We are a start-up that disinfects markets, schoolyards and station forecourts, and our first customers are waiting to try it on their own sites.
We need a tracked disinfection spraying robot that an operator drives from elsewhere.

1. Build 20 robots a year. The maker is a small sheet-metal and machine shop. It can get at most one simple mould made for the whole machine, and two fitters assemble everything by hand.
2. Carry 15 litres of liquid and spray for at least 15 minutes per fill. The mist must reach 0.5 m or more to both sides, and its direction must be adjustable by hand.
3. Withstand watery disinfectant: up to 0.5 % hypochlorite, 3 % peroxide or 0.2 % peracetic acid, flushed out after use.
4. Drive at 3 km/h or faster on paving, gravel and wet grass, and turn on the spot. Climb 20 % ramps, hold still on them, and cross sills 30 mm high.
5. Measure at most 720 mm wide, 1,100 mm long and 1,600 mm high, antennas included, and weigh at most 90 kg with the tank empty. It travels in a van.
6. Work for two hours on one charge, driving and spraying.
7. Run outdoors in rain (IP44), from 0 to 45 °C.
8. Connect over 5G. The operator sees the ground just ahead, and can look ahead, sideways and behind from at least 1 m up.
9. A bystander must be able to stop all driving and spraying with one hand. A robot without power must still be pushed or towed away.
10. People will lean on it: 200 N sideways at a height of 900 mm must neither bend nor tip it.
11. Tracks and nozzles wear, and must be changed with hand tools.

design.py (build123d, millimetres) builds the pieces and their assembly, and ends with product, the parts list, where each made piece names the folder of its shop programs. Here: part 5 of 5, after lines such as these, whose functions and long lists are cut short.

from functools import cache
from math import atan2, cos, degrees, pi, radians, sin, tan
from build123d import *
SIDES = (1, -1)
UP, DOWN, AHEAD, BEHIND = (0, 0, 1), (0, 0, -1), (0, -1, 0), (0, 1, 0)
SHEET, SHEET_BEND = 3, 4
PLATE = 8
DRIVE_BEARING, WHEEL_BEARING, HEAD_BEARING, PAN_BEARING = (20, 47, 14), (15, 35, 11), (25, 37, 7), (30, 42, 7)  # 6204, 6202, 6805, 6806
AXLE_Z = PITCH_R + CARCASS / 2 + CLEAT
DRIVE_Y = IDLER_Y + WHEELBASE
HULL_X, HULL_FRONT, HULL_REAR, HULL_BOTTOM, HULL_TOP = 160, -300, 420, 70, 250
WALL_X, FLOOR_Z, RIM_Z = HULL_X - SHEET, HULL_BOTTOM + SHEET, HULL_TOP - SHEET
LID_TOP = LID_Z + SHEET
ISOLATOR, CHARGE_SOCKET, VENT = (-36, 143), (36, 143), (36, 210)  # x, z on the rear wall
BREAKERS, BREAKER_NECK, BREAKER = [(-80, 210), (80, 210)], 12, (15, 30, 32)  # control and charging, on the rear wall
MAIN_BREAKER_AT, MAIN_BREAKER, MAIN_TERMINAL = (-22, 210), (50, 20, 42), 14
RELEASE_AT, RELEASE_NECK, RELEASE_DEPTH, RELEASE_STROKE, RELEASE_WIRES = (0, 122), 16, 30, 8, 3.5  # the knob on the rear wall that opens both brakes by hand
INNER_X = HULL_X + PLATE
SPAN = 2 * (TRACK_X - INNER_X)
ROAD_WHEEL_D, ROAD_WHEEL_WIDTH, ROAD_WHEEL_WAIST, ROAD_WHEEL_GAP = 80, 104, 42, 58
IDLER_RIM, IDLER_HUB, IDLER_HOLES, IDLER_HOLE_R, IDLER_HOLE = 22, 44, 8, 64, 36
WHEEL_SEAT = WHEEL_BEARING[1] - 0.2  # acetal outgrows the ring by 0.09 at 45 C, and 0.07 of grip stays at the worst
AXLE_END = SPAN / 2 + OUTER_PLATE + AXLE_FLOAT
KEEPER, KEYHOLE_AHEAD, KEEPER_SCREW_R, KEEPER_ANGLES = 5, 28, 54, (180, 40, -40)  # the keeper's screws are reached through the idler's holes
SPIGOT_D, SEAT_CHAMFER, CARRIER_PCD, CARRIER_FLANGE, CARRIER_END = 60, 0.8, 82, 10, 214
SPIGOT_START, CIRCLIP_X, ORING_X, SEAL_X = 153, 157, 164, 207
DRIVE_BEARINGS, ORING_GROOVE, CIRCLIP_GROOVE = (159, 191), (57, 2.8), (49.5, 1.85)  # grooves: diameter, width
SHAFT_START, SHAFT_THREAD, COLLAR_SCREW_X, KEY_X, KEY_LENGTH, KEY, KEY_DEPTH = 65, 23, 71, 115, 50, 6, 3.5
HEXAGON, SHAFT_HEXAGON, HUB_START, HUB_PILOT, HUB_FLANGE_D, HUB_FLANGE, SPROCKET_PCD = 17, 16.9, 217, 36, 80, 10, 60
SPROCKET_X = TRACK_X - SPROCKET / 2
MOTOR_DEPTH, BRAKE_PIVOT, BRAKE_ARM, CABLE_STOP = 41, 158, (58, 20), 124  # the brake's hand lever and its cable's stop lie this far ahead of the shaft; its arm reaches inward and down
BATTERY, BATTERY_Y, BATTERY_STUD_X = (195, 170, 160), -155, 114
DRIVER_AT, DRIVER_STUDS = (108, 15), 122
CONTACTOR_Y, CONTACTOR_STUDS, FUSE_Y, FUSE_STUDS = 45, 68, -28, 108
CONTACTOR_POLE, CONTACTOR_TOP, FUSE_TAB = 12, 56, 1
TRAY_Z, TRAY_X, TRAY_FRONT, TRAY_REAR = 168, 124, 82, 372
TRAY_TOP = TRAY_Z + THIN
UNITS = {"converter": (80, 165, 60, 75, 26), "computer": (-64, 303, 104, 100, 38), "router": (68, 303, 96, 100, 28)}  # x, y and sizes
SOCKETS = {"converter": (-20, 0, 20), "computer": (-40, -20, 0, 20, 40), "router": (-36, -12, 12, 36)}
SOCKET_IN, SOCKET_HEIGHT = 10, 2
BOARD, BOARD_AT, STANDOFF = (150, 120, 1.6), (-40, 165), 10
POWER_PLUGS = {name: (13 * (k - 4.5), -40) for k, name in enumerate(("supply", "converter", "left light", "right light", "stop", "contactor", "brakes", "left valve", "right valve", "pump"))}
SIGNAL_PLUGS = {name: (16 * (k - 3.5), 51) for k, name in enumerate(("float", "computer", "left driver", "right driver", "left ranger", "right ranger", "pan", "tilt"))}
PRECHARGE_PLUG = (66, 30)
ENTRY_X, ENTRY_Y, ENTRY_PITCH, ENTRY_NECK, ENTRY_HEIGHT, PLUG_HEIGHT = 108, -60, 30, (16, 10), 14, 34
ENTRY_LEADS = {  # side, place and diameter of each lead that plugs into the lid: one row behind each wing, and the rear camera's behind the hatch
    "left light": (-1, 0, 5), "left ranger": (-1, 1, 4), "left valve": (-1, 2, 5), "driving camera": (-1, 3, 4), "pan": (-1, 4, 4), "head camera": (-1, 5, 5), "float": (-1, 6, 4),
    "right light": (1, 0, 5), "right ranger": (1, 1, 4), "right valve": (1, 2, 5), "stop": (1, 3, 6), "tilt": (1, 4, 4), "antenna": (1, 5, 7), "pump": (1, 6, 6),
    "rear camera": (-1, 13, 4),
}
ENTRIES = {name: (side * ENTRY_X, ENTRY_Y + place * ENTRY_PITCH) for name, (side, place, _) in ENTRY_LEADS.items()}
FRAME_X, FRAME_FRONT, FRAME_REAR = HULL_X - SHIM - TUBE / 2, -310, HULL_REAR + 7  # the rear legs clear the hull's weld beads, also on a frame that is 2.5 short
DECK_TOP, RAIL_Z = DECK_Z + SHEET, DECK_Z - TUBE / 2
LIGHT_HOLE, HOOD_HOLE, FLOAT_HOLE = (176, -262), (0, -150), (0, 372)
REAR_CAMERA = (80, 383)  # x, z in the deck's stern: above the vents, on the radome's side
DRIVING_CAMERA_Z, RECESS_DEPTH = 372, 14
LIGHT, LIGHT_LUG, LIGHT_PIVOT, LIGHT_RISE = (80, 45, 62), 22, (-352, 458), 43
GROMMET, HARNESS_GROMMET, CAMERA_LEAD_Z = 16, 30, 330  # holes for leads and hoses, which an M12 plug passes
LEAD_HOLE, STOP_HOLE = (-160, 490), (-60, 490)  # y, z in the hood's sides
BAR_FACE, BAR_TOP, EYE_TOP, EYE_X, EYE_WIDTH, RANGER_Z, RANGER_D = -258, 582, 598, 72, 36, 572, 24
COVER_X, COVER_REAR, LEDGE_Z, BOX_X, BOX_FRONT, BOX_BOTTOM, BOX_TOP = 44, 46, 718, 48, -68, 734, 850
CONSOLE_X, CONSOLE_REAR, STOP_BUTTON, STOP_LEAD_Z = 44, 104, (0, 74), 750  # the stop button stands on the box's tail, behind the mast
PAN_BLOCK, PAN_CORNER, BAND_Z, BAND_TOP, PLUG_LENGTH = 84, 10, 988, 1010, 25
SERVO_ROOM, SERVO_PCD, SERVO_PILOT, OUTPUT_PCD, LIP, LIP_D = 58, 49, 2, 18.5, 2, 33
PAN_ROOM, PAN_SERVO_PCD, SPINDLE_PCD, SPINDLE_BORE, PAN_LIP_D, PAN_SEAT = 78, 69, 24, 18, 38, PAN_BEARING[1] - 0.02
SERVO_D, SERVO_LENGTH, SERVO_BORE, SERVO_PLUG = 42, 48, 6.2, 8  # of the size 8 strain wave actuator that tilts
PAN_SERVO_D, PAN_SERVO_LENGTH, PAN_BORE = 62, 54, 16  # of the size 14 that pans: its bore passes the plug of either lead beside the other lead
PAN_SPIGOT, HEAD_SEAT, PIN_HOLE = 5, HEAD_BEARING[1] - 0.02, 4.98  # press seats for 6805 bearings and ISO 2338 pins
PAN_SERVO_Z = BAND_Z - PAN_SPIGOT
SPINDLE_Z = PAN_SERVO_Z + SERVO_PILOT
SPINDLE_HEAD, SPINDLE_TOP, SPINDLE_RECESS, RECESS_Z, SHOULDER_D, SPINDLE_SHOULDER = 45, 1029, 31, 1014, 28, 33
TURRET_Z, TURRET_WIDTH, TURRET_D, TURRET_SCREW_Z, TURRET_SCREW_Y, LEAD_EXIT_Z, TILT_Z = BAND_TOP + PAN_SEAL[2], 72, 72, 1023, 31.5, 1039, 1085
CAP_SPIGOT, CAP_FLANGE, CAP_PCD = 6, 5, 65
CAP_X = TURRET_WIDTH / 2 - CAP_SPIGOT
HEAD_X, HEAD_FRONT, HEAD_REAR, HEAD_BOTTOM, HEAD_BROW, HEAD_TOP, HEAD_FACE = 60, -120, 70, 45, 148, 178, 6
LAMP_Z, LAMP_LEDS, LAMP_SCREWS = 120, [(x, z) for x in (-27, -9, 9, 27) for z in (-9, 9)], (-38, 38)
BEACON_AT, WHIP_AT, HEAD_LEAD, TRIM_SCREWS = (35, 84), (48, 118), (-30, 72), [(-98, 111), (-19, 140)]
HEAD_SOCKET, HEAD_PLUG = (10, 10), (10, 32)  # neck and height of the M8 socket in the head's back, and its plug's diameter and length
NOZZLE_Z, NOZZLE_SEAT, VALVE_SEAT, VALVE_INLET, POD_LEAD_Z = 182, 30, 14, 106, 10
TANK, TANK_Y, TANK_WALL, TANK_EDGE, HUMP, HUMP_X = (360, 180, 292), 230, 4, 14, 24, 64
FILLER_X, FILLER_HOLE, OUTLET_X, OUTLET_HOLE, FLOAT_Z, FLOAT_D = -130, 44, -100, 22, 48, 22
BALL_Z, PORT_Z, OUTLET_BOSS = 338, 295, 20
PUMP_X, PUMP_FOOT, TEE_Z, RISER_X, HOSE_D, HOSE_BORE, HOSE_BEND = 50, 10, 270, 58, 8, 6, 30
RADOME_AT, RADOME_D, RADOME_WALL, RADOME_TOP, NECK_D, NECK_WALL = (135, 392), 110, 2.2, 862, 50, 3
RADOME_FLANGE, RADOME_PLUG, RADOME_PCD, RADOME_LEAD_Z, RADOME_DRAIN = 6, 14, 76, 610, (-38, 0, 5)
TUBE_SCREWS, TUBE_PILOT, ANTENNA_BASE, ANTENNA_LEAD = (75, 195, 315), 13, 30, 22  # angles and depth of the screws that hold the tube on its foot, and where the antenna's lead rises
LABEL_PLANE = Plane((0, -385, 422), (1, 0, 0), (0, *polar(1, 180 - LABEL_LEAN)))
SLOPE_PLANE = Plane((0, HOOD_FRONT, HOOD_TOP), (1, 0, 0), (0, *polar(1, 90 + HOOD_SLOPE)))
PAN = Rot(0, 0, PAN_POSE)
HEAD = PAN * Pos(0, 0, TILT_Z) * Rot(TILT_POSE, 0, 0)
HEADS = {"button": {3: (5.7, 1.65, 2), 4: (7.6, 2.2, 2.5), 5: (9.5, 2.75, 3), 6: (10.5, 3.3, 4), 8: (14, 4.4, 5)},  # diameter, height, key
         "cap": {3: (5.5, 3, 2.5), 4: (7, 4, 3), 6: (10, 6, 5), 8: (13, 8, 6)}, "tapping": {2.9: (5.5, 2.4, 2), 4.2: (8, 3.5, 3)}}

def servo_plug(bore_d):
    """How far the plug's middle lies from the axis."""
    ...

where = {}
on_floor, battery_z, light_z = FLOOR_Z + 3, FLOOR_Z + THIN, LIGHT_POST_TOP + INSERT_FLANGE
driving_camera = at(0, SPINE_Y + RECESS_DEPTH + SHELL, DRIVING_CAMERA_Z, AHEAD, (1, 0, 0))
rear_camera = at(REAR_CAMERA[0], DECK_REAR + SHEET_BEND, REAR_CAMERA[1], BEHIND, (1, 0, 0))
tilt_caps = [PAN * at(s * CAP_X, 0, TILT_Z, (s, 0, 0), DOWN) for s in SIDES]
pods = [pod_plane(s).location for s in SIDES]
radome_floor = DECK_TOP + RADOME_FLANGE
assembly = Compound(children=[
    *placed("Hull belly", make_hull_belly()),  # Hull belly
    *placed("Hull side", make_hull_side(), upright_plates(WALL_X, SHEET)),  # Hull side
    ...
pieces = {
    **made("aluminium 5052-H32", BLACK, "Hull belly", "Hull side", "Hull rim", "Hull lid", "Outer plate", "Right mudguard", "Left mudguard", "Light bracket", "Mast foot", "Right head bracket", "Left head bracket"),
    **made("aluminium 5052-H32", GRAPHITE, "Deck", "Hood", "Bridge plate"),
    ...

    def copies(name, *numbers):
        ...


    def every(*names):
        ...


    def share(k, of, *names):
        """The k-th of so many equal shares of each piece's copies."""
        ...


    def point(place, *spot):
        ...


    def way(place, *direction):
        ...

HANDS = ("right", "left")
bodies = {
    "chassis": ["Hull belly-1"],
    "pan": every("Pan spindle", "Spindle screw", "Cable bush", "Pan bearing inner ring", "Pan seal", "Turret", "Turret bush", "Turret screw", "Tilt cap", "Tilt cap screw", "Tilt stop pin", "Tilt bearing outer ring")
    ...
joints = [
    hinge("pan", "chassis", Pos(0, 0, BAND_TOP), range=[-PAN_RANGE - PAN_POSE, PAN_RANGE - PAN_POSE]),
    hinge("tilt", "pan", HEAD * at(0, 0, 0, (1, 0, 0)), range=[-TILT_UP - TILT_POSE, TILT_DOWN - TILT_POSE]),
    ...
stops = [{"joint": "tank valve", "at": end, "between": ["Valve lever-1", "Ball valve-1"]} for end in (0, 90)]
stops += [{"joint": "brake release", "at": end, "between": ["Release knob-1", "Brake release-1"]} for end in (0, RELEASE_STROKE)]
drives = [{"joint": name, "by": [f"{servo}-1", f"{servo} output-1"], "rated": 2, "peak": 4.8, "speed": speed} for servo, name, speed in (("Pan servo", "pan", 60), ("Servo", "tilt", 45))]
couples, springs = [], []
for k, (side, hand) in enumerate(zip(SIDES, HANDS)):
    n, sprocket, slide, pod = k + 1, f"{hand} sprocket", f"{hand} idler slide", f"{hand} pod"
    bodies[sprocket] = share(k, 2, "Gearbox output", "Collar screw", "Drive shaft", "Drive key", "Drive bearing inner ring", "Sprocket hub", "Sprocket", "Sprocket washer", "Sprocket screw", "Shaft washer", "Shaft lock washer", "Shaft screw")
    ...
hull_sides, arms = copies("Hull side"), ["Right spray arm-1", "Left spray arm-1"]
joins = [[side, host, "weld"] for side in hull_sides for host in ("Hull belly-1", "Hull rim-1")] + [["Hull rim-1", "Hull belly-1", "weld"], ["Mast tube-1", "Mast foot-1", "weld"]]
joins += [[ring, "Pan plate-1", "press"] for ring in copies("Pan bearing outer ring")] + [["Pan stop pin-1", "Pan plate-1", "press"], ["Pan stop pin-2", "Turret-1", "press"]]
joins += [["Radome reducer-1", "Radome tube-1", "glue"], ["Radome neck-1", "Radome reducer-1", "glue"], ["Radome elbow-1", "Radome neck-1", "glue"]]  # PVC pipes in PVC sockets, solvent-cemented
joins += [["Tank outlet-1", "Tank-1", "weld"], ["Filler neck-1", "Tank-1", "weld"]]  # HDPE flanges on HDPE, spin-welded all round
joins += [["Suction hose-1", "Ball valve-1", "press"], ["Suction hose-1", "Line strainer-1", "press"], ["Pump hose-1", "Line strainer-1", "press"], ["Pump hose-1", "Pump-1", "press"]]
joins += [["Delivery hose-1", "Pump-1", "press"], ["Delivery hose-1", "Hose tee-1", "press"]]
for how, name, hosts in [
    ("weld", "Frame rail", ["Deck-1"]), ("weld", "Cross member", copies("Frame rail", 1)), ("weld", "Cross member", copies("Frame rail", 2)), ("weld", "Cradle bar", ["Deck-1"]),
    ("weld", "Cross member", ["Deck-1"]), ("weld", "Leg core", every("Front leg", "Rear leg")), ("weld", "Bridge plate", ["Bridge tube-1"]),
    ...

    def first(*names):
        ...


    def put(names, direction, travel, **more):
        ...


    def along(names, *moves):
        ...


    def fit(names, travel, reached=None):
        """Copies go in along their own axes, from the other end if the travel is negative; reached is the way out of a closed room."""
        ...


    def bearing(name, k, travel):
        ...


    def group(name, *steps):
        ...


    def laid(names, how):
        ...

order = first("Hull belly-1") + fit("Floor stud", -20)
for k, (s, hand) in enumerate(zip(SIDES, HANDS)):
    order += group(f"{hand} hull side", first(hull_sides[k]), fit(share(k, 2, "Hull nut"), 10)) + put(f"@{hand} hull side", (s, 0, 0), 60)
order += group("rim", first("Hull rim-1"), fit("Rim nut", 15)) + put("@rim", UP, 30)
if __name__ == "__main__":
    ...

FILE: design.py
    for k, (s, hand) in enumerate(zip(SIDES, HANDS)):
        n, out, own = k + 1, (s, 0, 0), lambda *names: share(k, 2, *names)
        order += put(own("Side plate"), out, 30) + fit(own("Hull bolt"), 30) + put("Rear handle-1", BEHIND, 40) * (k == 0) + fit(own("Handle screw"), 30)
        order += along(own("Gearmotor", "Gearbox output", "Brake lever"), (-35 * s, 0, 0), (0, 0, 220))
        order += group(f"{hand} shaft", first(*own("Drive shaft")), bearing("Drive", 2 * n - 1, -100), bearing("Drive", 2 * n, 70), put(own("Drive key"), BEHIND, 15))
        # "opened": the O-ring is stretched over the spigot
        order += group(f"{hand} carrier", first(*own("Bearing carrier")), put(f"@{hand} shaft", (-s, 0, 0), 110), fit(own("Circlip"), -90), fit(own("Shaft seal"), 50), laid(own("Carrier O-ring"), "opened"))
        order += put(f"@{hand} carrier", out, 100) + fit(own("Carrier screw"), 45) + fit(own("Collar screw"), 130)
    order += group("bumper", first("Bumper tube-1"), put(copies("Bumper arm"), BEHIND, 60), put(copies("Corner plate"), DOWN, 30), fit("Bumper plug", 20), fit("Guard post", 20), fit("Post screw", 30),
                   fit("Roller bush", 20), fit("Corner roller", 45), fit("Roller washer", 10), fit("Roller bolt", 60))
    # Bolts that take a shim are started first, and tightened once it is in
    order += put("@bumper", AHEAD, 90) + fit("Bumper bolt", 25) + put(share(0, 3, "Shim"), UP, 40)
    for k, (s, hand) in enumerate(zip(SIDES, HANDS)):
        n, out, own = k + 1, (s, 0, 0), lambda *names: share(k, 2, *names)
        for name, m in [("Wheel", m) for m in range(3 * k + 1, 3 * k + 4)] + [("Idler", n)]:
            wheel = f"Road wheel-{m}" if name == "Wheel" else f"Idler-{m}"
            order += group(wheel.lower(), first(wheel), bearing(name, 2 * m - 1, 20), bearing(name, 2 * m, 20))
            if name == "Wheel":
                order += put(f"Road axle-{m}", out, 20) + fit(copies("Axle screw", m), 30) + put(f"Wheel spacer-{2 * m - 1}", out, 150) + put(f"@{wheel.lower()}", out, 130) + put(f"Wheel spacer-{2 * m}", out, 30)
        order += group(f"{hand} tensioner", first(*own("Idler yoke")), fit(own("Tension rod"), -20), fit(own("Yoke nut"), 15), fit(own("Rod nut"), 300), put(own("Adjusting nut"), BEHIND, 290), put(f"Spring seat-{n}", BEHIND, 280),
                       put(own("Track spring"), BEHIND, 275), put(f"Spring seat-{n + 2}", BEHIND, 130), put(f"Cross bar-{3 * k + 1}", BEHIND, 100), fit(own("Draw nut"), 65), put(f"@idler-{n}", AHEAD, 130),
                       put(own("Idler ring"), AHEAD, 120), fit(own("Idler axle"), 170), put(own("Idler clip"), AHEAD, 30), along(own("Axle keeper"), (0, KEYHOLE_AHEAD, 0), (-20 * s, 0, 0)))
        order += along(f"@{hand} tensioner", (8 * s, 0, 0), (0, 0, 11), (150 * s, 0, 0)) + fit(own("Keeper screw"), 20)
        order += put(own("Cross bar")[1:], out, 20) + fit(own("Bar screw"), 60, (0, 0, 160)) + fit(own("Track guide"), 20) + fit(own("Guide screw"), 45)
        # The sprocket is laid into the endless track, and both go on from the side while the draw nut holds the idler back. Only at the idler do the lugs cross a rim:
        # that takes pi x 16 = 50 of slack, and 3 more over road wheels and guide, of the 64 that there are. The nut is let off once the outer plate is on; the track's bending isn't drawn
        order += fit(own("Sprocket hub"), 50) + fit(own("Sprocket"), 30) + laid(own("Track"), "wound")
        order += fit(own("Sprocket washer", "Shaft washer"), 10) + fit(own("Shaft lock washer"), 10) + fit(own("Sprocket screw", "Shaft screw"), 35) + put(own("Outer plate"), out, 30) + fit(own("Outer screw"), 30)
        order += fit(own("Idler washer"), 10) + fit(own("Idler screw"), 20)
    order += fit(every("Brake release", "Release knob"), 45) + fit("Release nut", 40, (0, 0, 140))
    order += fit("Isolator", 50) + fit("Isolator nut", 45, (0, 0, 140)) + fit("Charge socket", 35) + fit("Socket nut", 50, (0, 0, 140)) + fit("Vent plug", 20) + fit("Vent nut", 40, (0, 0, 80))
    order += fit(every("Control breaker", "Charging breaker", "Main breaker"), -50, (0, 0, 80)) + fit("Breaker boot", 20)
    order += fit("Battery tray", 200) + fit("Battery", 200) + group("strap", first("Battery strap-1"), fit("Battery pad", -170)) + put("@strap", UP, 200)
    order += along("Motor driver-1", (0, 0, 20), (-40, 0, 0), (0, 0, 180)) + along("Motor driver-2", (0, 0, 20), (40, 0, 0), (0, 0, 180))
    order += fit("Contactor", 200) + fit("Fuse block", 200) + fit("Floor nut", 20) + fit("Precharge fuse", 140) + fit("Terminal screw", 20) + fit("Tray pillar", 200)
    order += group("electronics", first("Electronics tray-1"), fit("Tray nut", 10), fit("Board standoff", -15), fit("Control board", 20), fit("Board screw", 15),
                   fit(every("Converter", "Computer", "Router"), 30), fit("Unit screw", 20))
    order += put("@electronics", UP, 100) + fit("Tray screw", 20) + fit("Lid gasket", 20) + fit("Lid spacer", 10)
    order += group("pump", first("Pump-1"), fit("Pump hose", -20), put("Line strainer-1", (-1, 0, 0), 20))
    order += group("lid", first("Hull lid-1"), fit("Lid stud", -25), fit("Lid socket", 15), fit("Lid socket nut", 10), put("@pump", UP, 30), fit("Hose tee", 30), fit("Pump nut", 20))
    order += put("@lid", UP, 30) + fit("Lid screw", 20) + laid(["Delivery hose-1"], "threaded")
    order += put(["Right mudguard-1", "Left mudguard-1"], UP, 60) + fit("Guard screw", 25)

    # The upper body is built aside, and is lowered until its four pegs lie in the side plates' notches. All three breakers, isolator, brake release, charging socket and strainer are reached with it on.
    # For a repair it lifts off whole, on eight bolts, three push-in hoses and the plugs behind wings and hatch; the lid and all under it then lie open from above.
    upper = first("Deck-1") + fit(every("Mast nut", "Deck nut"), 10) + put(copies("Frame rail"), DOWN, 160) + put(copies("Cross member"), DOWN, 160) + put(copies("Front leg"), AHEAD, 40)
    upper += put(copies("Rear leg"), DOWN, 160) + put(copies("Leg core"), DOWN, 70) + put(copies("Cradle bar"), UP, 20) + fit(copies("Grommet")[:6] + ["Harness grommet-1"], 12) + fit("Leg peg", 25)
    # The antenna's lead is drawn out through the tube's side as the tube goes down
    upper += fit("Radome foot", 20) + fit("Radome screw", 30) + fit("Radome antenna", 25) + fit("Radome tube", 430) + fit("Radome tube screw", 20) + fit(["Grommet-10"], 12)
    upper += fit("Radome reducer", 55) + fit("Radome neck", 35) + fit("Radome elbow", 30) + fit("Breather", 30)
    upper += fit(["Driving camera-2"], -40) + fit(copies("Driving camera screw", 3, 4), 25)
    order += group("mast", first("Mast foot-1"), fit("Mast tube", 20))
    order += group("hood", first("Hood-1"), fit("Hood nut", 10), fit(copies("Grommet")[6:9], 12), put("Sensor bar-1", SLOPE_PLANE.z_dir, 30), fit(every("Sensor bar screw", "Lug screw"), 25), fit("Ultrasonic ranger", 30))
    upper += put("@mast", UP, 30) + fit("Mast bolt", 30) + put("@hood", UP, 530) + fit("Hood screw", 20) + fit("Mast cover", 310) + fit("Cover screw", 30)
    upper += fit("Stop button", 60) + fit("Button nut", 50, (0, 70, 0)) + fit(["Grommet-11"], 12) + fit(every("Mast label", "Button cover"), 20) + fit("Label screw", 20)
    order += group("pan unit", first("Pan plate-1"), fit(["Pan stop pin-1"], 15), bearing("Pan", 2, -30), fit("Pan spacer", -25), bearing("Pan", 1, -20), fit(every("Pan servo", "Pan servo output"), -20),
                   fit(share(0, 2, "Servo screw"), 40), fit("Pan spindle", 35), fit("Spindle screw", 55), fit("Cable bush", 50), fit("Pan seal", 25))
    order += group("turret", first("Turret-1"), fit(["Pan stop pin-2"], 15), fit("Turret bush", 15))
    upper += fit("Pan housing", 35) + fit("Housing screw", 20) + put("@pan unit", UP, 50) + fit("Pan plate screw", 35) + put("@turret", UP, 25) + fit("Turret screw", 30)
    # Both leads are drawn up through the pan axis with their plugs on. The tilt servo is plugged in through the turret's open left side, before that cap goes on
    for k, hand in enumerate(HANDS):
        servo = fit(every("Servo", "Servo output"), -20) + fit(share(1, 2, "Servo screw"), 40) if k == 0 else []
        order += group(f"{hand} tilt cap", first(f"Tilt cap-{k + 1}"), fit(copies("Tilt stop pin", k + 1), 15), bearing("Tilt", k + 1, -20), servo)
        upper += put(f"@{hand} tilt cap", way(tilt_caps[k], 0, 0, 1), 70)
    upper += fit("Tilt cap screw", 20) + fit("Tilt hub", 20) + fit("Tilt seal", 15) + put("Right head bracket-1", way(HEAD, 1, 0, 0), 60) + put("Left head bracket-1", way(HEAD, -1, 0, 0), 60)
    upper += fit(every("Tilt drive screw", "Tilt hub screw"), 35)
    forward = way(HEAD, 0, -190, 0)
    order += group("face", first("Head face-1"), fit("Face gasket", -10), fit(every("Head camera", "Head lens"), -25), fit("Infrared lamp", -20), fit("Camera screw", 20))
    order += group("head", first("Head shell-1"), fit("Head insert", 15), fit("Head socket", 15), fit("Head socket nut", 20, forward),
                   fit(every("Beacon base", "Beacon dome"), 25), fit("Beacon nut", 20, forward), fit("Whip antenna", 20), fit("Antenna nut", 20, way(HEAD, 0, -190, -25)),
                   fit(["Head trim-1"], 15), fit(["Head trim-2"], -15), fit("Trim screw", 20), put("@face", way(HEAD, 0, -1, 0), 70), fit("Face screw", 25))
    upper += put("@head", way(HEAD, 0, 0, 1), 30) + fit(copies("Head screw", 1, 3), 10, forward) + fit(copies("Head screw", 2, 4), 10, way(HEAD, 0, 90, 0)) + fit("Head plug", 15)
    order += group("tank", first("Tank-1"), fit("Tank outlet", -45), fit("Filler neck", 15), fit("Float grommet", 20), fit("Float switch", 80), fit(every("Ball valve", "Valve lever"), -25))
    order += group("bridge", first("Bridge tube-1"), fit(["Bridge plate-1"], 20), fit(["Bridge plate-2"], -20))
    upper += put("@tank", UP, 140) + laid(copies("Tank strap"), "tied") + along("@bridge", (0, 0, -15), (0, -100, 0))
    for k, (s, hand) in enumerate(zip(SIDES, HANDS)):
        own = lambda *names: share(k, 2, *names)
        order += group(f"{hand} arm", first(arms[k]), fit(own("Arm flange"), -45))
        upper += put(f"@{hand} arm", (s, 0, 0), 45) + fit(own("Arm screw"), 20) + fit(own("Pod cap"), 70) + fit(own("Pod stop screw"), 15) + fit(own("Clamp screw"), 30) + fit(own("Clamp nut"), 15)
        # The valve is pushed onto its hose, screwed down and plugged in while all lies open; the shell is only a cover
        upper += laid([f"{hand.title()} pod hose-1"], "threaded") + fit(own("Pod valve"), 90) + fit(own("Valve screw"), 20)
        upper += fit(own("Pod shell"), 200) + fit(own("Pod screw"), 20) + fit(own("Nozzle extension"), 35) + fit(own("Nozzle"), 20)
    order += group("nose", first("Nose-1"), fit(["Driving camera-1"], -40), fit(copies("Driving camera screw", 1, 2), 25), put("Nose label-1", LABEL_PLANE.z_dir, 15))
    upper += put("@nose", AHEAD, 100) + fit("Nose screw", 60) + fit("Chin screw", 80) + put(["Right nose strip-1", "Left nose strip-1"], AHEAD, 30) + fit("Strip screw", 20) + fit("Tube insert", 30)
    upper += fit("Light bracket", 20) + fit("Bracket screw", 25)
    for k, hand in enumerate(HANDS):
        upper += put(share(k, 2, "Work light", "Light lens"), AHEAD, 60) + fit(share(k, 2, "Light screw"), 12)
    order += group("upper body", upper) + put("@upper body", UP, 200) + fit("Leg bolt", 30) + put(share(1, 3, "Shim"), AHEAD, 40) + put(share(2, 3, "Shim"), BEHIND, 70)
    # The last plug is the rear camera's, which goes in through the hatch
    order += laid(["Suction hose-1"], "threaded") + fit(copies("Lead plug")[:-1], 15) + fit(copies("Lead plug")[-1:], 25, (-120, 0, 0)) + fit("Fill filter", 80) + fit("Tank cap", 25)
    for k, (s, hand) in enumerate(zip(SIDES, HANDS)):
        order += group(f"{hand} wing", first(f"{hand.title()} wing-1"), fit(share(k, 2, "Wing nut"), 10)) + along(f"@{hand} wing", (0, 0, -3), (60 * s, 0, 0)) + fit(share(k, 2, "Wing screw"), 20)

    def lead(d, *corners, finish="black rubber"):
        """A cable along corners (x, y, z), (x, y, z, radius) or (body, point), rounded by 3.3 diameters at least."""
        owners = [c[0] if isinstance(c[0], str) else "chassis" for c in corners]
        spots = [Vector(*c[1]) if isinstance(c[0], str) else Vector(*c[:3]) for c in corners]
        ways = [(b - a).normalized() for a, b in zip(spots, spots[1:])]
        through = [(owners[0], spots[0], ways[0])]
        for corner, owner, here, before, after in zip(corners[1:], owners[1:], spots[1:], ways, ways[1:]):
            back = (corner[3] if len(corner) == 4 else 3.3 * d) * tan(radians(before.get_angle(after)) / 2)
            through += [(owner, here - before * back, before), (owner, here + after * back, after)] if back > 0.1 else [(owner, here, after)]
        through += [(owners[-1], spots[-1], ways[-1])]
        return {"d": d, "finish": finish, "through": [[owner, [round(v, 2) for v in spot], [round(v, 4) for v in heading]] for owner, spot, heading in through]}

    def over(a, b, z):
        """Up from one terminal, across at that height, and on to the other."""
        return a, (*a[:2], z), (*b[:2], z), b

    def plug(name):
        x, y = {**POWER_PLUGS, **SIGNAL_PLUGS, "precharge": PRECHARGE_PLUG}[name]
        return BOARD_AT[0] + x, BOARD_AT[1] + y, TRAY_Z + STANDOFF + BOARD[2] + 7

    def socket(name, k):
        x, y, _, length, height = UNITS[name]
        return x + SOCKETS[name][k], y - length / 2 + SOCKET_IN, TRAY_TOP + height + SOCKET_HEIGHT

    def outside(name, start, under_lid, over_lid, *onward):
        """The tail of a socket in the lid, and the lead that plugs into it."""
        spot, d = ENTRIES[name], ENTRY_LEADS[name][2]
        return lead(min(d, 5), *over(start, (*spot, LID_TOP - ENTRY_NECK[1]), under_lid)), lead(d, (*spot, LID_TOP + ENTRY_HEIGHT + PLUG_HEIGHT), (*spot, over_lid), *onward)

    def into_hood(x, y, z0, z1):
        return (HOOD_HOLE[0] + x, HOOD_HOLE[1] + y, z0), (HOOD_HOLE[0] + x, HOOD_HOLE[1] + y, z1)

    RED, BLUE = "#b5231c plastic", "#23408e plastic"
    terminal = lambda x: (x, BATTERY_Y + BATTERY[1] / 2 + 10, battery_z + BATTERY[2] - 30)
    fuse = lambda x, y: (x, FUSE_Y + y, FLOOR_Z + 28)
    contact = (-CONTACTOR_POLE, CONTACTOR_Y, FLOOR_Z + CONTACTOR_TOP)
    main = lambda s, z=MAIN_BREAKER_AT[1] - MAIN_BREAKER[1] / 2: (MAIN_BREAKER_AT[0] + s * MAIN_TERMINAL, HULL_REAR - 24, z)
    release = lambda x, y, up=0: (RELEASE_AT[0] + x, HULL_REAR - y, RELEASE_AT[1] + up)
    driver = lambda s, x, y: (s * (DRIVER_AT[0] + x), DRIVER_AT[1] + y, FLOOR_Z + 38)
    pole = lambda s, y, z=ISOLATOR[1]: (ISOLATOR[0] + s * 8, y, z)

    on_pan, on_head = (lambda *spot: ("pan", point(PAN, *spot))), (lambda *spot: ("tilt", point(HEAD, *spot)))
    breaker = lambda k, y: (BREAKERS[k][0], HULL_REAR - y, BREAKERS[k][1] - BREAKER[1] / 2)
    camera_back, antenna_x, tilt_plug = HEAD_FRONT + 60, RADOME_AT[0] + ANTENNA_LEAD, CAP_X - SERVO_LENGTH - SERVO_PLUG / 2
    head_plug = HEAD_REAR + HEAD_SOCKET[1] + HEAD_PLUG[1] - 6

    # Rails: battery 25.6 V, 80 A slow fuse against a short in the main lead, 60 A main breaker on the rear wall, which trips first and is reset from outside, isolator, then
    #   drive rail 25.6 V, 2 x 35 A peak: contactor, 10 mm2 to it and 6 mm2 to each driver; 3 x 2.5 mm2 to each motor; Hall sensors and encoder on the driver's own cable
    #   control rail 25.6 V, 7.3 A, 9.1 at peak: 10 A breaker on the rear wall, control board. Each branch that leaves the board has a self-resetting fuse, rated under its tracks and plugs:
    #     lights 0.7 A each (1.1 A, switched by MOSFETs), converter 1.2 A (2.6 A), both rangers 0.04 A (0.3 A), stop loop 1.1 A (1.85 A)
    #   stop loop 25.6 V: through the stop button and the brake release's switch to the contactor's coil and both brakes (0.45 A each, 2 x 0.5 mm2), each with its MOSFET, to the drivers' enable inputs and to the run relay
    #   run rail 25.6 V, 5.3 A at peak: from the run relay to pump 1.9 A (3 A) and nozzle valves 0.2 A each (0.5 A), each with its MOSFET, and to pan and tilt servo, 1.5 A at peak each (2.6 A)
    #   precharge: run rail, 22 ohms, a diode and a 1 A fuse on the contactor's terminal to the drive rail; the board closes the contactor only once it reads that rail charged, and reports a contactor that stays shut
    #   charging, 29.2 V, 15 A: socket, 20 A breaker on the rear wall, the isolator's battery side
    #   12 V, 5 A: isolated converter for computer and router; the computer feeds both driving cameras by USB, the router the head camera by PoE, and that the lamp and beacon
    #   5 V, 0.5 A: on the board, for controller, CAN and float switch
    # By wire alone, the stop button opens contactor and run relay, disables the drivers and lets the brakes close: all four drives, pump and valves are dead; computer, cameras and lights stay live.
    # To push or tow the robot without power, the knob on the rear wall is pulled and turned: two Bowden cables open the brakes, and its switch keeps the drives dead until it is let in again.
    # The gearboxes pass 80% of the power, so they don't lock themselves and turn with the tracks.
    # On the board each kind of lead has a plug of its own series or pin count, so a lead fits only its own place or its twin's, which has the same pins.
    # Servos, rangers and drivers have supply or enable and CAN in one cable. The two leads that pass the pan servo's bore are ready-made for torsion, with a plug at each end.
    # The hull is the heat sink: motors and drivers are bolted to it, and its 1 m2 sheds the 100 W lost inside at about 10 K over the air.
    # The other leads are threaded before their plugs go on. All are tied to the frame every 150, and the sockets' tails are 200 longer than drawn, so that the lid lifts aside
    cables = [
        lead(6, terminal(36), (36, FUSE_Y - 10, terminal(0)[2]), fuse(36, -10), finish=RED),
        lead(6, terminal(-36), (-36, FUSE_Y - 10, terminal(0)[2]), fuse(-36, -10)),
        lead(6, fuse(36, 10), (36, FUSE_Y + 10, 162), pole(1, 140, 162), pole(3.5, 320, 158), main(1, 158), main(1), finish=RED),
        lead(6, main(-1), main(-1, ISOLATOR[1] + 16), finish=RED),
        lead(6, pole(-1, HULL_REAR - 40), pole(-1, 320), pole(-1, 120, 153), (*contact[:2], 153), contact, finish=RED),
        lead(5, (CHARGE_SOCKET[0], HULL_REAR - 24, CHARGE_SOCKET[1]), (CHARGE_SOCKET[0], 320, CHARGE_SOCKET[1]), (26, 62, 160), (10, -5, 185), (-12, FUSE_Y - 10, 185), fuse(-12, -10)),
        lead(4, pole(2, HULL_REAR - 33), (BREAKERS[1][0], HULL_REAR - 30, ISOLATOR[1]), breaker(1, 30), finish=RED),
        lead(4, breaker(1, 14), (BREAKERS[1][0], HULL_REAR - 14, CHARGE_SOCKET[1]), (CHARGE_SOCKET[0] + 11, HULL_REAR - 14, CHARGE_SOCKET[1]), finish=RED),
        lead(4, pole(-2, HULL_REAR - 30), (BREAKERS[0][0], HULL_REAR - 30, ISOLATOR[1]), breaker(0, 30), finish=RED),
        lead(4, (BREAKERS[0][0], HULL_REAR - SHEET - BREAKER[2], 220), (-112, 360, 220), (-112, 170, 220), (*plug("supply")[:2], 220), plug("supply"), finish=RED),
        lead(4, *over(fuse(-12, 10), plug("supply"), 210)),
        lead(4, *over(plug("contactor"), (0, CONTACTOR_Y + 16, FLOOR_Z + 54), 204)),
        lead(3, *over(plug("precharge"), point(where["Precharge fuse"][0], -4, -31, 12), 213), finish=RED),
        lead(3, release(0, 16, RELEASE_NECK / 2), release(0, 16, 36), release(12, 16, 62), release(12, 16, 112), (*plug("stop")[:2], RELEASE_AT[1] + 112), plug("stop")),
        lead(5, *over(plug("converter"), socket("converter", 0), 218)),
        lead(4, *over(socket("converter", 1), socket("computer", 4), 227)),
        lead(4, *over(socket("converter", 2), socket("router", 2), 217)),
        lead(5, *over(socket("computer", 3), socket("router", 0), 238), finish=BLUE),
        lead(4, *over(plug("computer"), socket("computer", 0), 227)),
        *outside("stop", plug("stop"), 217, 345, *into_hood(0, 7, 345, STOP_HOLE[1] - 45), (70, *STOP_HOLE), (164, *STOP_HOLE), (166, 40, 650, 80),
                (110, STOP_BUTTON[1], STOP_LEAD_Z, 50), (*STOP_BUTTON, STOP_LEAD_Z), (*STOP_BUTTON, BOX_TOP - 48)),
        *outside("float", plug("float"), 212, 350, (-32, 300, 350), (*FLOAT_HOLE, 350), (*FLOAT_HOLE, DECK_TOP + FLOAT_Z), (0, TANK_Y + TANK[1] / 2 + 12, DECK_TOP + FLOAT_Z)),
        *outside("pump", plug("pump"), 208, 326, (PUMP_X, 90, 326), (PUMP_X, 140, PORT_Z), (PUMP_X, TANK_Y - 52, PORT_Z)),
        *outside("driving camera", socket("computer", 1), 230, CAMERA_LEAD_Z, (-30, -150, CAMERA_LEAD_Z), (0, -250, CAMERA_LEAD_Z), (0, -329, CAMERA_LEAD_Z), (0, -329, DRIVING_CAMERA_Z), point(driving_camera, 0, 0, -26)),
        *outside("rear camera", socket("computer", 2), 230, 335, (REAR_CAMERA[0], 410, 335), (REAR_CAMERA[0], 410, REAR_CAMERA[1]), point(rear_camera, 0, 0, -26)),
        *outside("antenna", socket("router", 3), 226, 332, (165, 90, 332), (165, 95, 272), (256, 104, 272, 40), (330, 190, 400, 150), (250, 320, 560, 150), (235, RADOME_AT[1], RADOME_LEAD_Z, 40),
                (antenna_x, RADOME_AT[1], RADOME_LEAD_Z), (antenna_x, RADOME_AT[1], radome_floor + RADOME_PLUG + ANTENNA_BASE)),
        *outside("pan", plug("pan"), 224, 335, (0, 8, 335), (0, 8, 800), (servo_plug(PAN_BORE), 0, 880), (servo_plug(PAN_BORE), 0, PAN_SERVO_Z - PAN_SERVO_LENGTH - SERVO_PLUG)),
        *outside("tilt", plug("tilt"), 216, 335, (7, -4, 335), (7, -4, 800), (3, 0, 890), (3, 0, 925), on_pan(3, 0, 1020), on_pan(3, 0, TILT_Z - 33),
                on_pan(tilt_plug, 0, TILT_Z - 23.5), on_pan(tilt_plug, 0, TILT_Z - 14)),
        *outside("head camera", socket("router", 1), 230, 345, (-6, -4, 345), (-6, -4, 800), (-3, 0, 890), (-3, 0, 925), on_pan(-3, 0, LEAD_EXIT_Z), on_pan(-76, 0, LEAD_EXIT_Z),
                on_head(-76, 0, 20), on_head(-76, head_plug + 20, HEAD_LEAD[1]), on_head(HEAD_LEAD[0], head_plug + 20, HEAD_LEAD[1]), on_head(HEAD_LEAD[0], head_plug, HEAD_LEAD[1])),
        lead(5, on_head(HEAD_LEAD[0], HEAD_REAR - 9, HEAD_LEAD[1]), on_head(HEAD_LEAD[0], 10, HEAD_LEAD[1]), on_head(-11, -40, 78), on_head(-11, camera_back, 78), finish=BLUE),
        lead(3, on_head(0, camera_back, 83), on_head(0, -42, 83), on_head(0, -42, LAMP_Z), on_head(0, HEAD_FRONT + 16, LAMP_Z)),
        lead(3, on_head(11, camera_back, BEACON_AT[1]), on_head(11, *BEACON_AT), on_head(HEAD_X - 16, *BEACON_AT)),
    ]
    for k, (s, hand) in enumerate(zip(SIDES, HANDS)):
        in_pod = lambda *spot: (f"{hand} pod", point(pods[k], *spot))
        wire = lambda y: (s * (WALL_X - MOTOR_DEPTH - BRAKE_ARM[0]), DRIVE_Y - y, AXLE_Z - BRAKE_ARM[1])
        cables += [
            lead(4, ("brake release", release(s * RELEASE_WIRES, RELEASE_DEPTH)), (*release(s * RELEASE_WIRES, 45), 25), (*wire(25), 50), wire(CABLE_STOP), (f"{hand} brake lever", wire(BRAKE_PIVOT - 2.5))),
            lead(5, *over(point(where["Terminal screw"][0], 0, 0, HEADS["button"][5][1]), driver(s, -10, -40), 150 + 6 * k), finish=RED),
            lead(5, *over(fuse(-36, 10), driver(s, 10, -40), 130 + 6 * k)),
            lead(4, *over(plug(f"{hand} driver"), driver(s, 0, -14), 240)),
            lead(7, driver(s, 0, 40), (*driver(s, 0, 40)[:2], 140), (s * 36, 72, 140), (s * 36, DRIVE_Y - 110, AXLE_Z), (s * (WALL_X - 92), DRIVE_Y - 110, AXLE_Z)),
            lead(5, driver(s, 0, 14), (*driver(s, 0, 14)[:2], 130), (s * 47, 50, 130), (s * 47, DRIVE_Y - 201, AXLE_Z), (s * (WALL_X - 90), DRIVE_Y - 201, AXLE_Z)),
            lead(3, *over(plug("brakes"), (s * 53, 68, 95), 206), (s * 53, DRIVE_Y - 177, 95), (s * 53, DRIVE_Y - 177, AXLE_Z), (s * (WALL_X - 90), DRIVE_Y - 177, AXLE_Z)),
            *outside(f"{hand} light", plug(f"{hand} light"), 222, 360, (s * 120, LIGHT_HOLE[1], 360), (s * LIGHT_HOLE[0], LIGHT_HOLE[1], 384), (s * LIGHT_HOLE[0], LIGHT_HOLE[1], 495),
                    (s * (FRAME_X + 25), LIGHT_PIVOT[0] + LIGHT[1] / 2 - 2, 495)),
            *outside(f"{hand} ranger", plug(f"{hand} ranger"), 210, 320, *into_hood(s * 4, -6, 320, 440), (s * EYE_X, -165, 530), (s * EYE_X, -165, RANGER_Z), (s * EYE_X, BAR_FACE + 22, RANGER_Z)),
            *outside(f"{hand} valve", plug(f"{hand} valve"), 229, 329, *into_hood(s * 7, 0, 329, 440), (s * 70, *LEAD_HOLE), (s * 164, *LEAD_HOLE), (s * 150, -125, 620, 80),
                    in_pod(-72, 0, POD_LEAD_Z), in_pod(-25, 0, POD_LEAD_Z), in_pod(-25, 0, 55), in_pod(-12, 0, 85), in_pod(-12, 0, 104)),
            lead(3, on_head(s * 4, camera_back, 70), on_head(s * 4, -15, 70), on_head(s * WHIP_AT[0], 25, WHIP_AT[1]), on_head(s * WHIP_AT[0], HEAD_REAR - 10, WHIP_AT[1])),
        ]

    def seat(d, z, size, ra=1.6):
        return {"at": [0, 0, z], "d": d, "size": size, "ra": ra}

    def face(x, y, z, band=0.05):
        return {"at": [x, y, z], "place": band}

    def drawing(datums, *features):
        return {"general": "ISO 2768-mK", "datums": [list(spot) for spot in datums], "features": list(features)}

    # Bands count from the sizes as drawn. At the worst, 0.05 of the 0.25 stays for the circlip, and 0.02 between the hexagons
    carrier_z, shaft_r, head_fit = lambda station: station - INNER_X, DRIVE_BEARING[0] / 2, HEAD_BEARING[0] - 0.02
    spigot_z, collar = carrier_z(SPIGOT_START + 5), [carrier_z(DRIVE_BEARINGS[0] + DRIVE_BEARING[2]), carrier_z(DRIVE_BEARINGS[1])]
    tolerances = {
        "Bearing carrier": drawing([(CARRIER_PCD / 2, 0, 0), (SPIGOT_D / 2 - 0.025, 0, spigot_z)], seat(SPIGOT_D - 0.05, spigot_z, "h8"), seat(DRIVE_BEARING[1], collar[1] + 5, "H7"),
                                   seat(35, carrier_z(SEAL_X + 3), "H8"), face(24, 0, carrier_z(CIRCLIP_X)), face(22, 0, collar[1] + DRIVE_BEARING[2])),
        "Drive shaft": drawing([(-11, 0, collar[1]), (-shaft_r, 0, collar[1] + 5)], *[{"at": [-shaft_r, 0, carrier_z(x + 5)], "size": "js6", "ra": 0.8} for x in DRIVE_BEARINGS],
                               seat(2 * shaft_r - 0.02, carrier_z(COLLAR_SCREW_X), "h7"), face(-11, 0, collar[0]), *[face(0, s * SHAFT_HEXAGON / 2, carrier_z(SPROCKET_X), 0.02) for s in SIDES]),
        "Sprocket hub": drawing([(HUB_FLANGE_D / 2 - 3, 0, 0), (HUB_PILOT / 2 - 0.03, 0, 7)], seat(HUB_PILOT - 0.06, 7, "h8"), *[face(0, s * HEXAGON / 2, 0, 0.02) for s in SIDES]),
        "Side plate": drawing([(DRIVE_Y + 45, AXLE_Z, 0), (DRIVE_Y + SPIGOT_D / 2, AXLE_Z, PLATE / 2)], {"at": [DRIVE_Y, AXLE_Z, PLATE / 2], "d": SPIGOT_D, "size": "H8"}),
        **{name: drawing([(WHEEL_SEAT / 2 + 5, 0, width / 2), (WHEEL_SEAT / 2, 0, width / 2 - 5)], *[seat(WHEEL_SEAT, s * (width / 2 - 5), "JS9") for s in SIDES])
           for name, width in (("Road wheel", ROAD_WHEEL_WIDTH), ("Idler", IDLER_HUB))},
        **{name: drawing([(5, 0, end), (WHEEL_BEARING[0] / 2 - 0.005, 0, 0)], seat(WHEEL_BEARING[0] - 0.01, 0, "h6", 0.8)) for name, end in (("Road axle", SPAN / 2), ("Idler axle", AXLE_END))},
        "Pan plate": drawing([(PAN_BLOCK / 2 - 4, 0, 0), (PAN_ROOM / 2 - 0.03, 0, -2)], seat(PAN_SEAT, 5, "H7"), seat(PAN_ROOM - 0.06, -2, "h8")),
        "Pan spindle": drawing([(0, SPINDLE_PCD / 2, 0), (PAN_BEARING[0] / 2 - 0.01, 0, 10)], seat(PAN_BEARING[0] - 0.02, 10, "h7"), seat(SPINDLE_HEAD - 0.04, TURRET_Z + 2 - SPINDLE_Z, "h8")),
        "Tilt cap": drawing([(TURRET_D / 2 - 3, 0, CAP_SPIGOT), (SERVO_ROOM / 2 - 0.03, 0, 3)], seat(HEAD_SEAT, 5, "H7"), seat(SERVO_ROOM - 0.06, 3, "h8")),
        "Tilt hub": drawing([(0, 0, 0), (head_fit / 2, 0, 4)], seat(head_fit, 4, "h7")),
    }

    product = {
        "name": "Tracked disinfection spraying robot",
        "yearly": 20,
        "pieces": pieces,
        "bodies": bodies,
        "joins": joins,
        "joints": joints,
        "stops": stops,
        "couples": couples,
        "rolls": {"along": list(AHEAD), "wheels": [[f"{hand} sprocket", f"Sprocket-{k + 1}"] for k, hand in enumerate(HANDS)]},
        "springs": springs,
        "drives": drives,
        "tools": [{"on": "Tank-1", "at": [0, TANK_Y, DECK_TOP + TANK[2] / 2], "payload_kg": 15}],
        "carries": [{"on": ["Tank-1"], "newtons": 150}],
        "tolerances": tolerances,
        "cables": cables,
        "order": order,
        "show": [
            {"light": True, "seconds": 0.4},
            {"move": {"right pod": 30, "left pod": -30, "pan": 25, "tilt": -45}, "seconds": 1.2},
            {"move": {"roll": 400, "pan": 115, "tilt": 25}, "seconds": 1.6},
            {"move": {"roll": 900, "pan": -65}, "seconds": 2.2},
            {"move": {"pan": 0, "tilt": 0, "right pod": 0, "left pod": 0}, "seconds": 1.2},
        ],
        "spec": {
            "grams": 70000,
            "volts": 25.6, "watts": 300, "run_hours": 2, "ip": 44, "use": "outdoor, wet", "celsius": [0, 45],  # head and pods are splash-proof; the hull is sealed
            "flows": [{"of": "water", "bar": 4, "in": [OUTLET_X, TANK_Y, DECK_TOP - 3], "out": point(nozzle, 0, 0, 22), "open": {"tank valve": 0}, "shut": {"tank valve": 90}, "bore": 3} for nozzle in where["Nozzle"]],
        },
    }
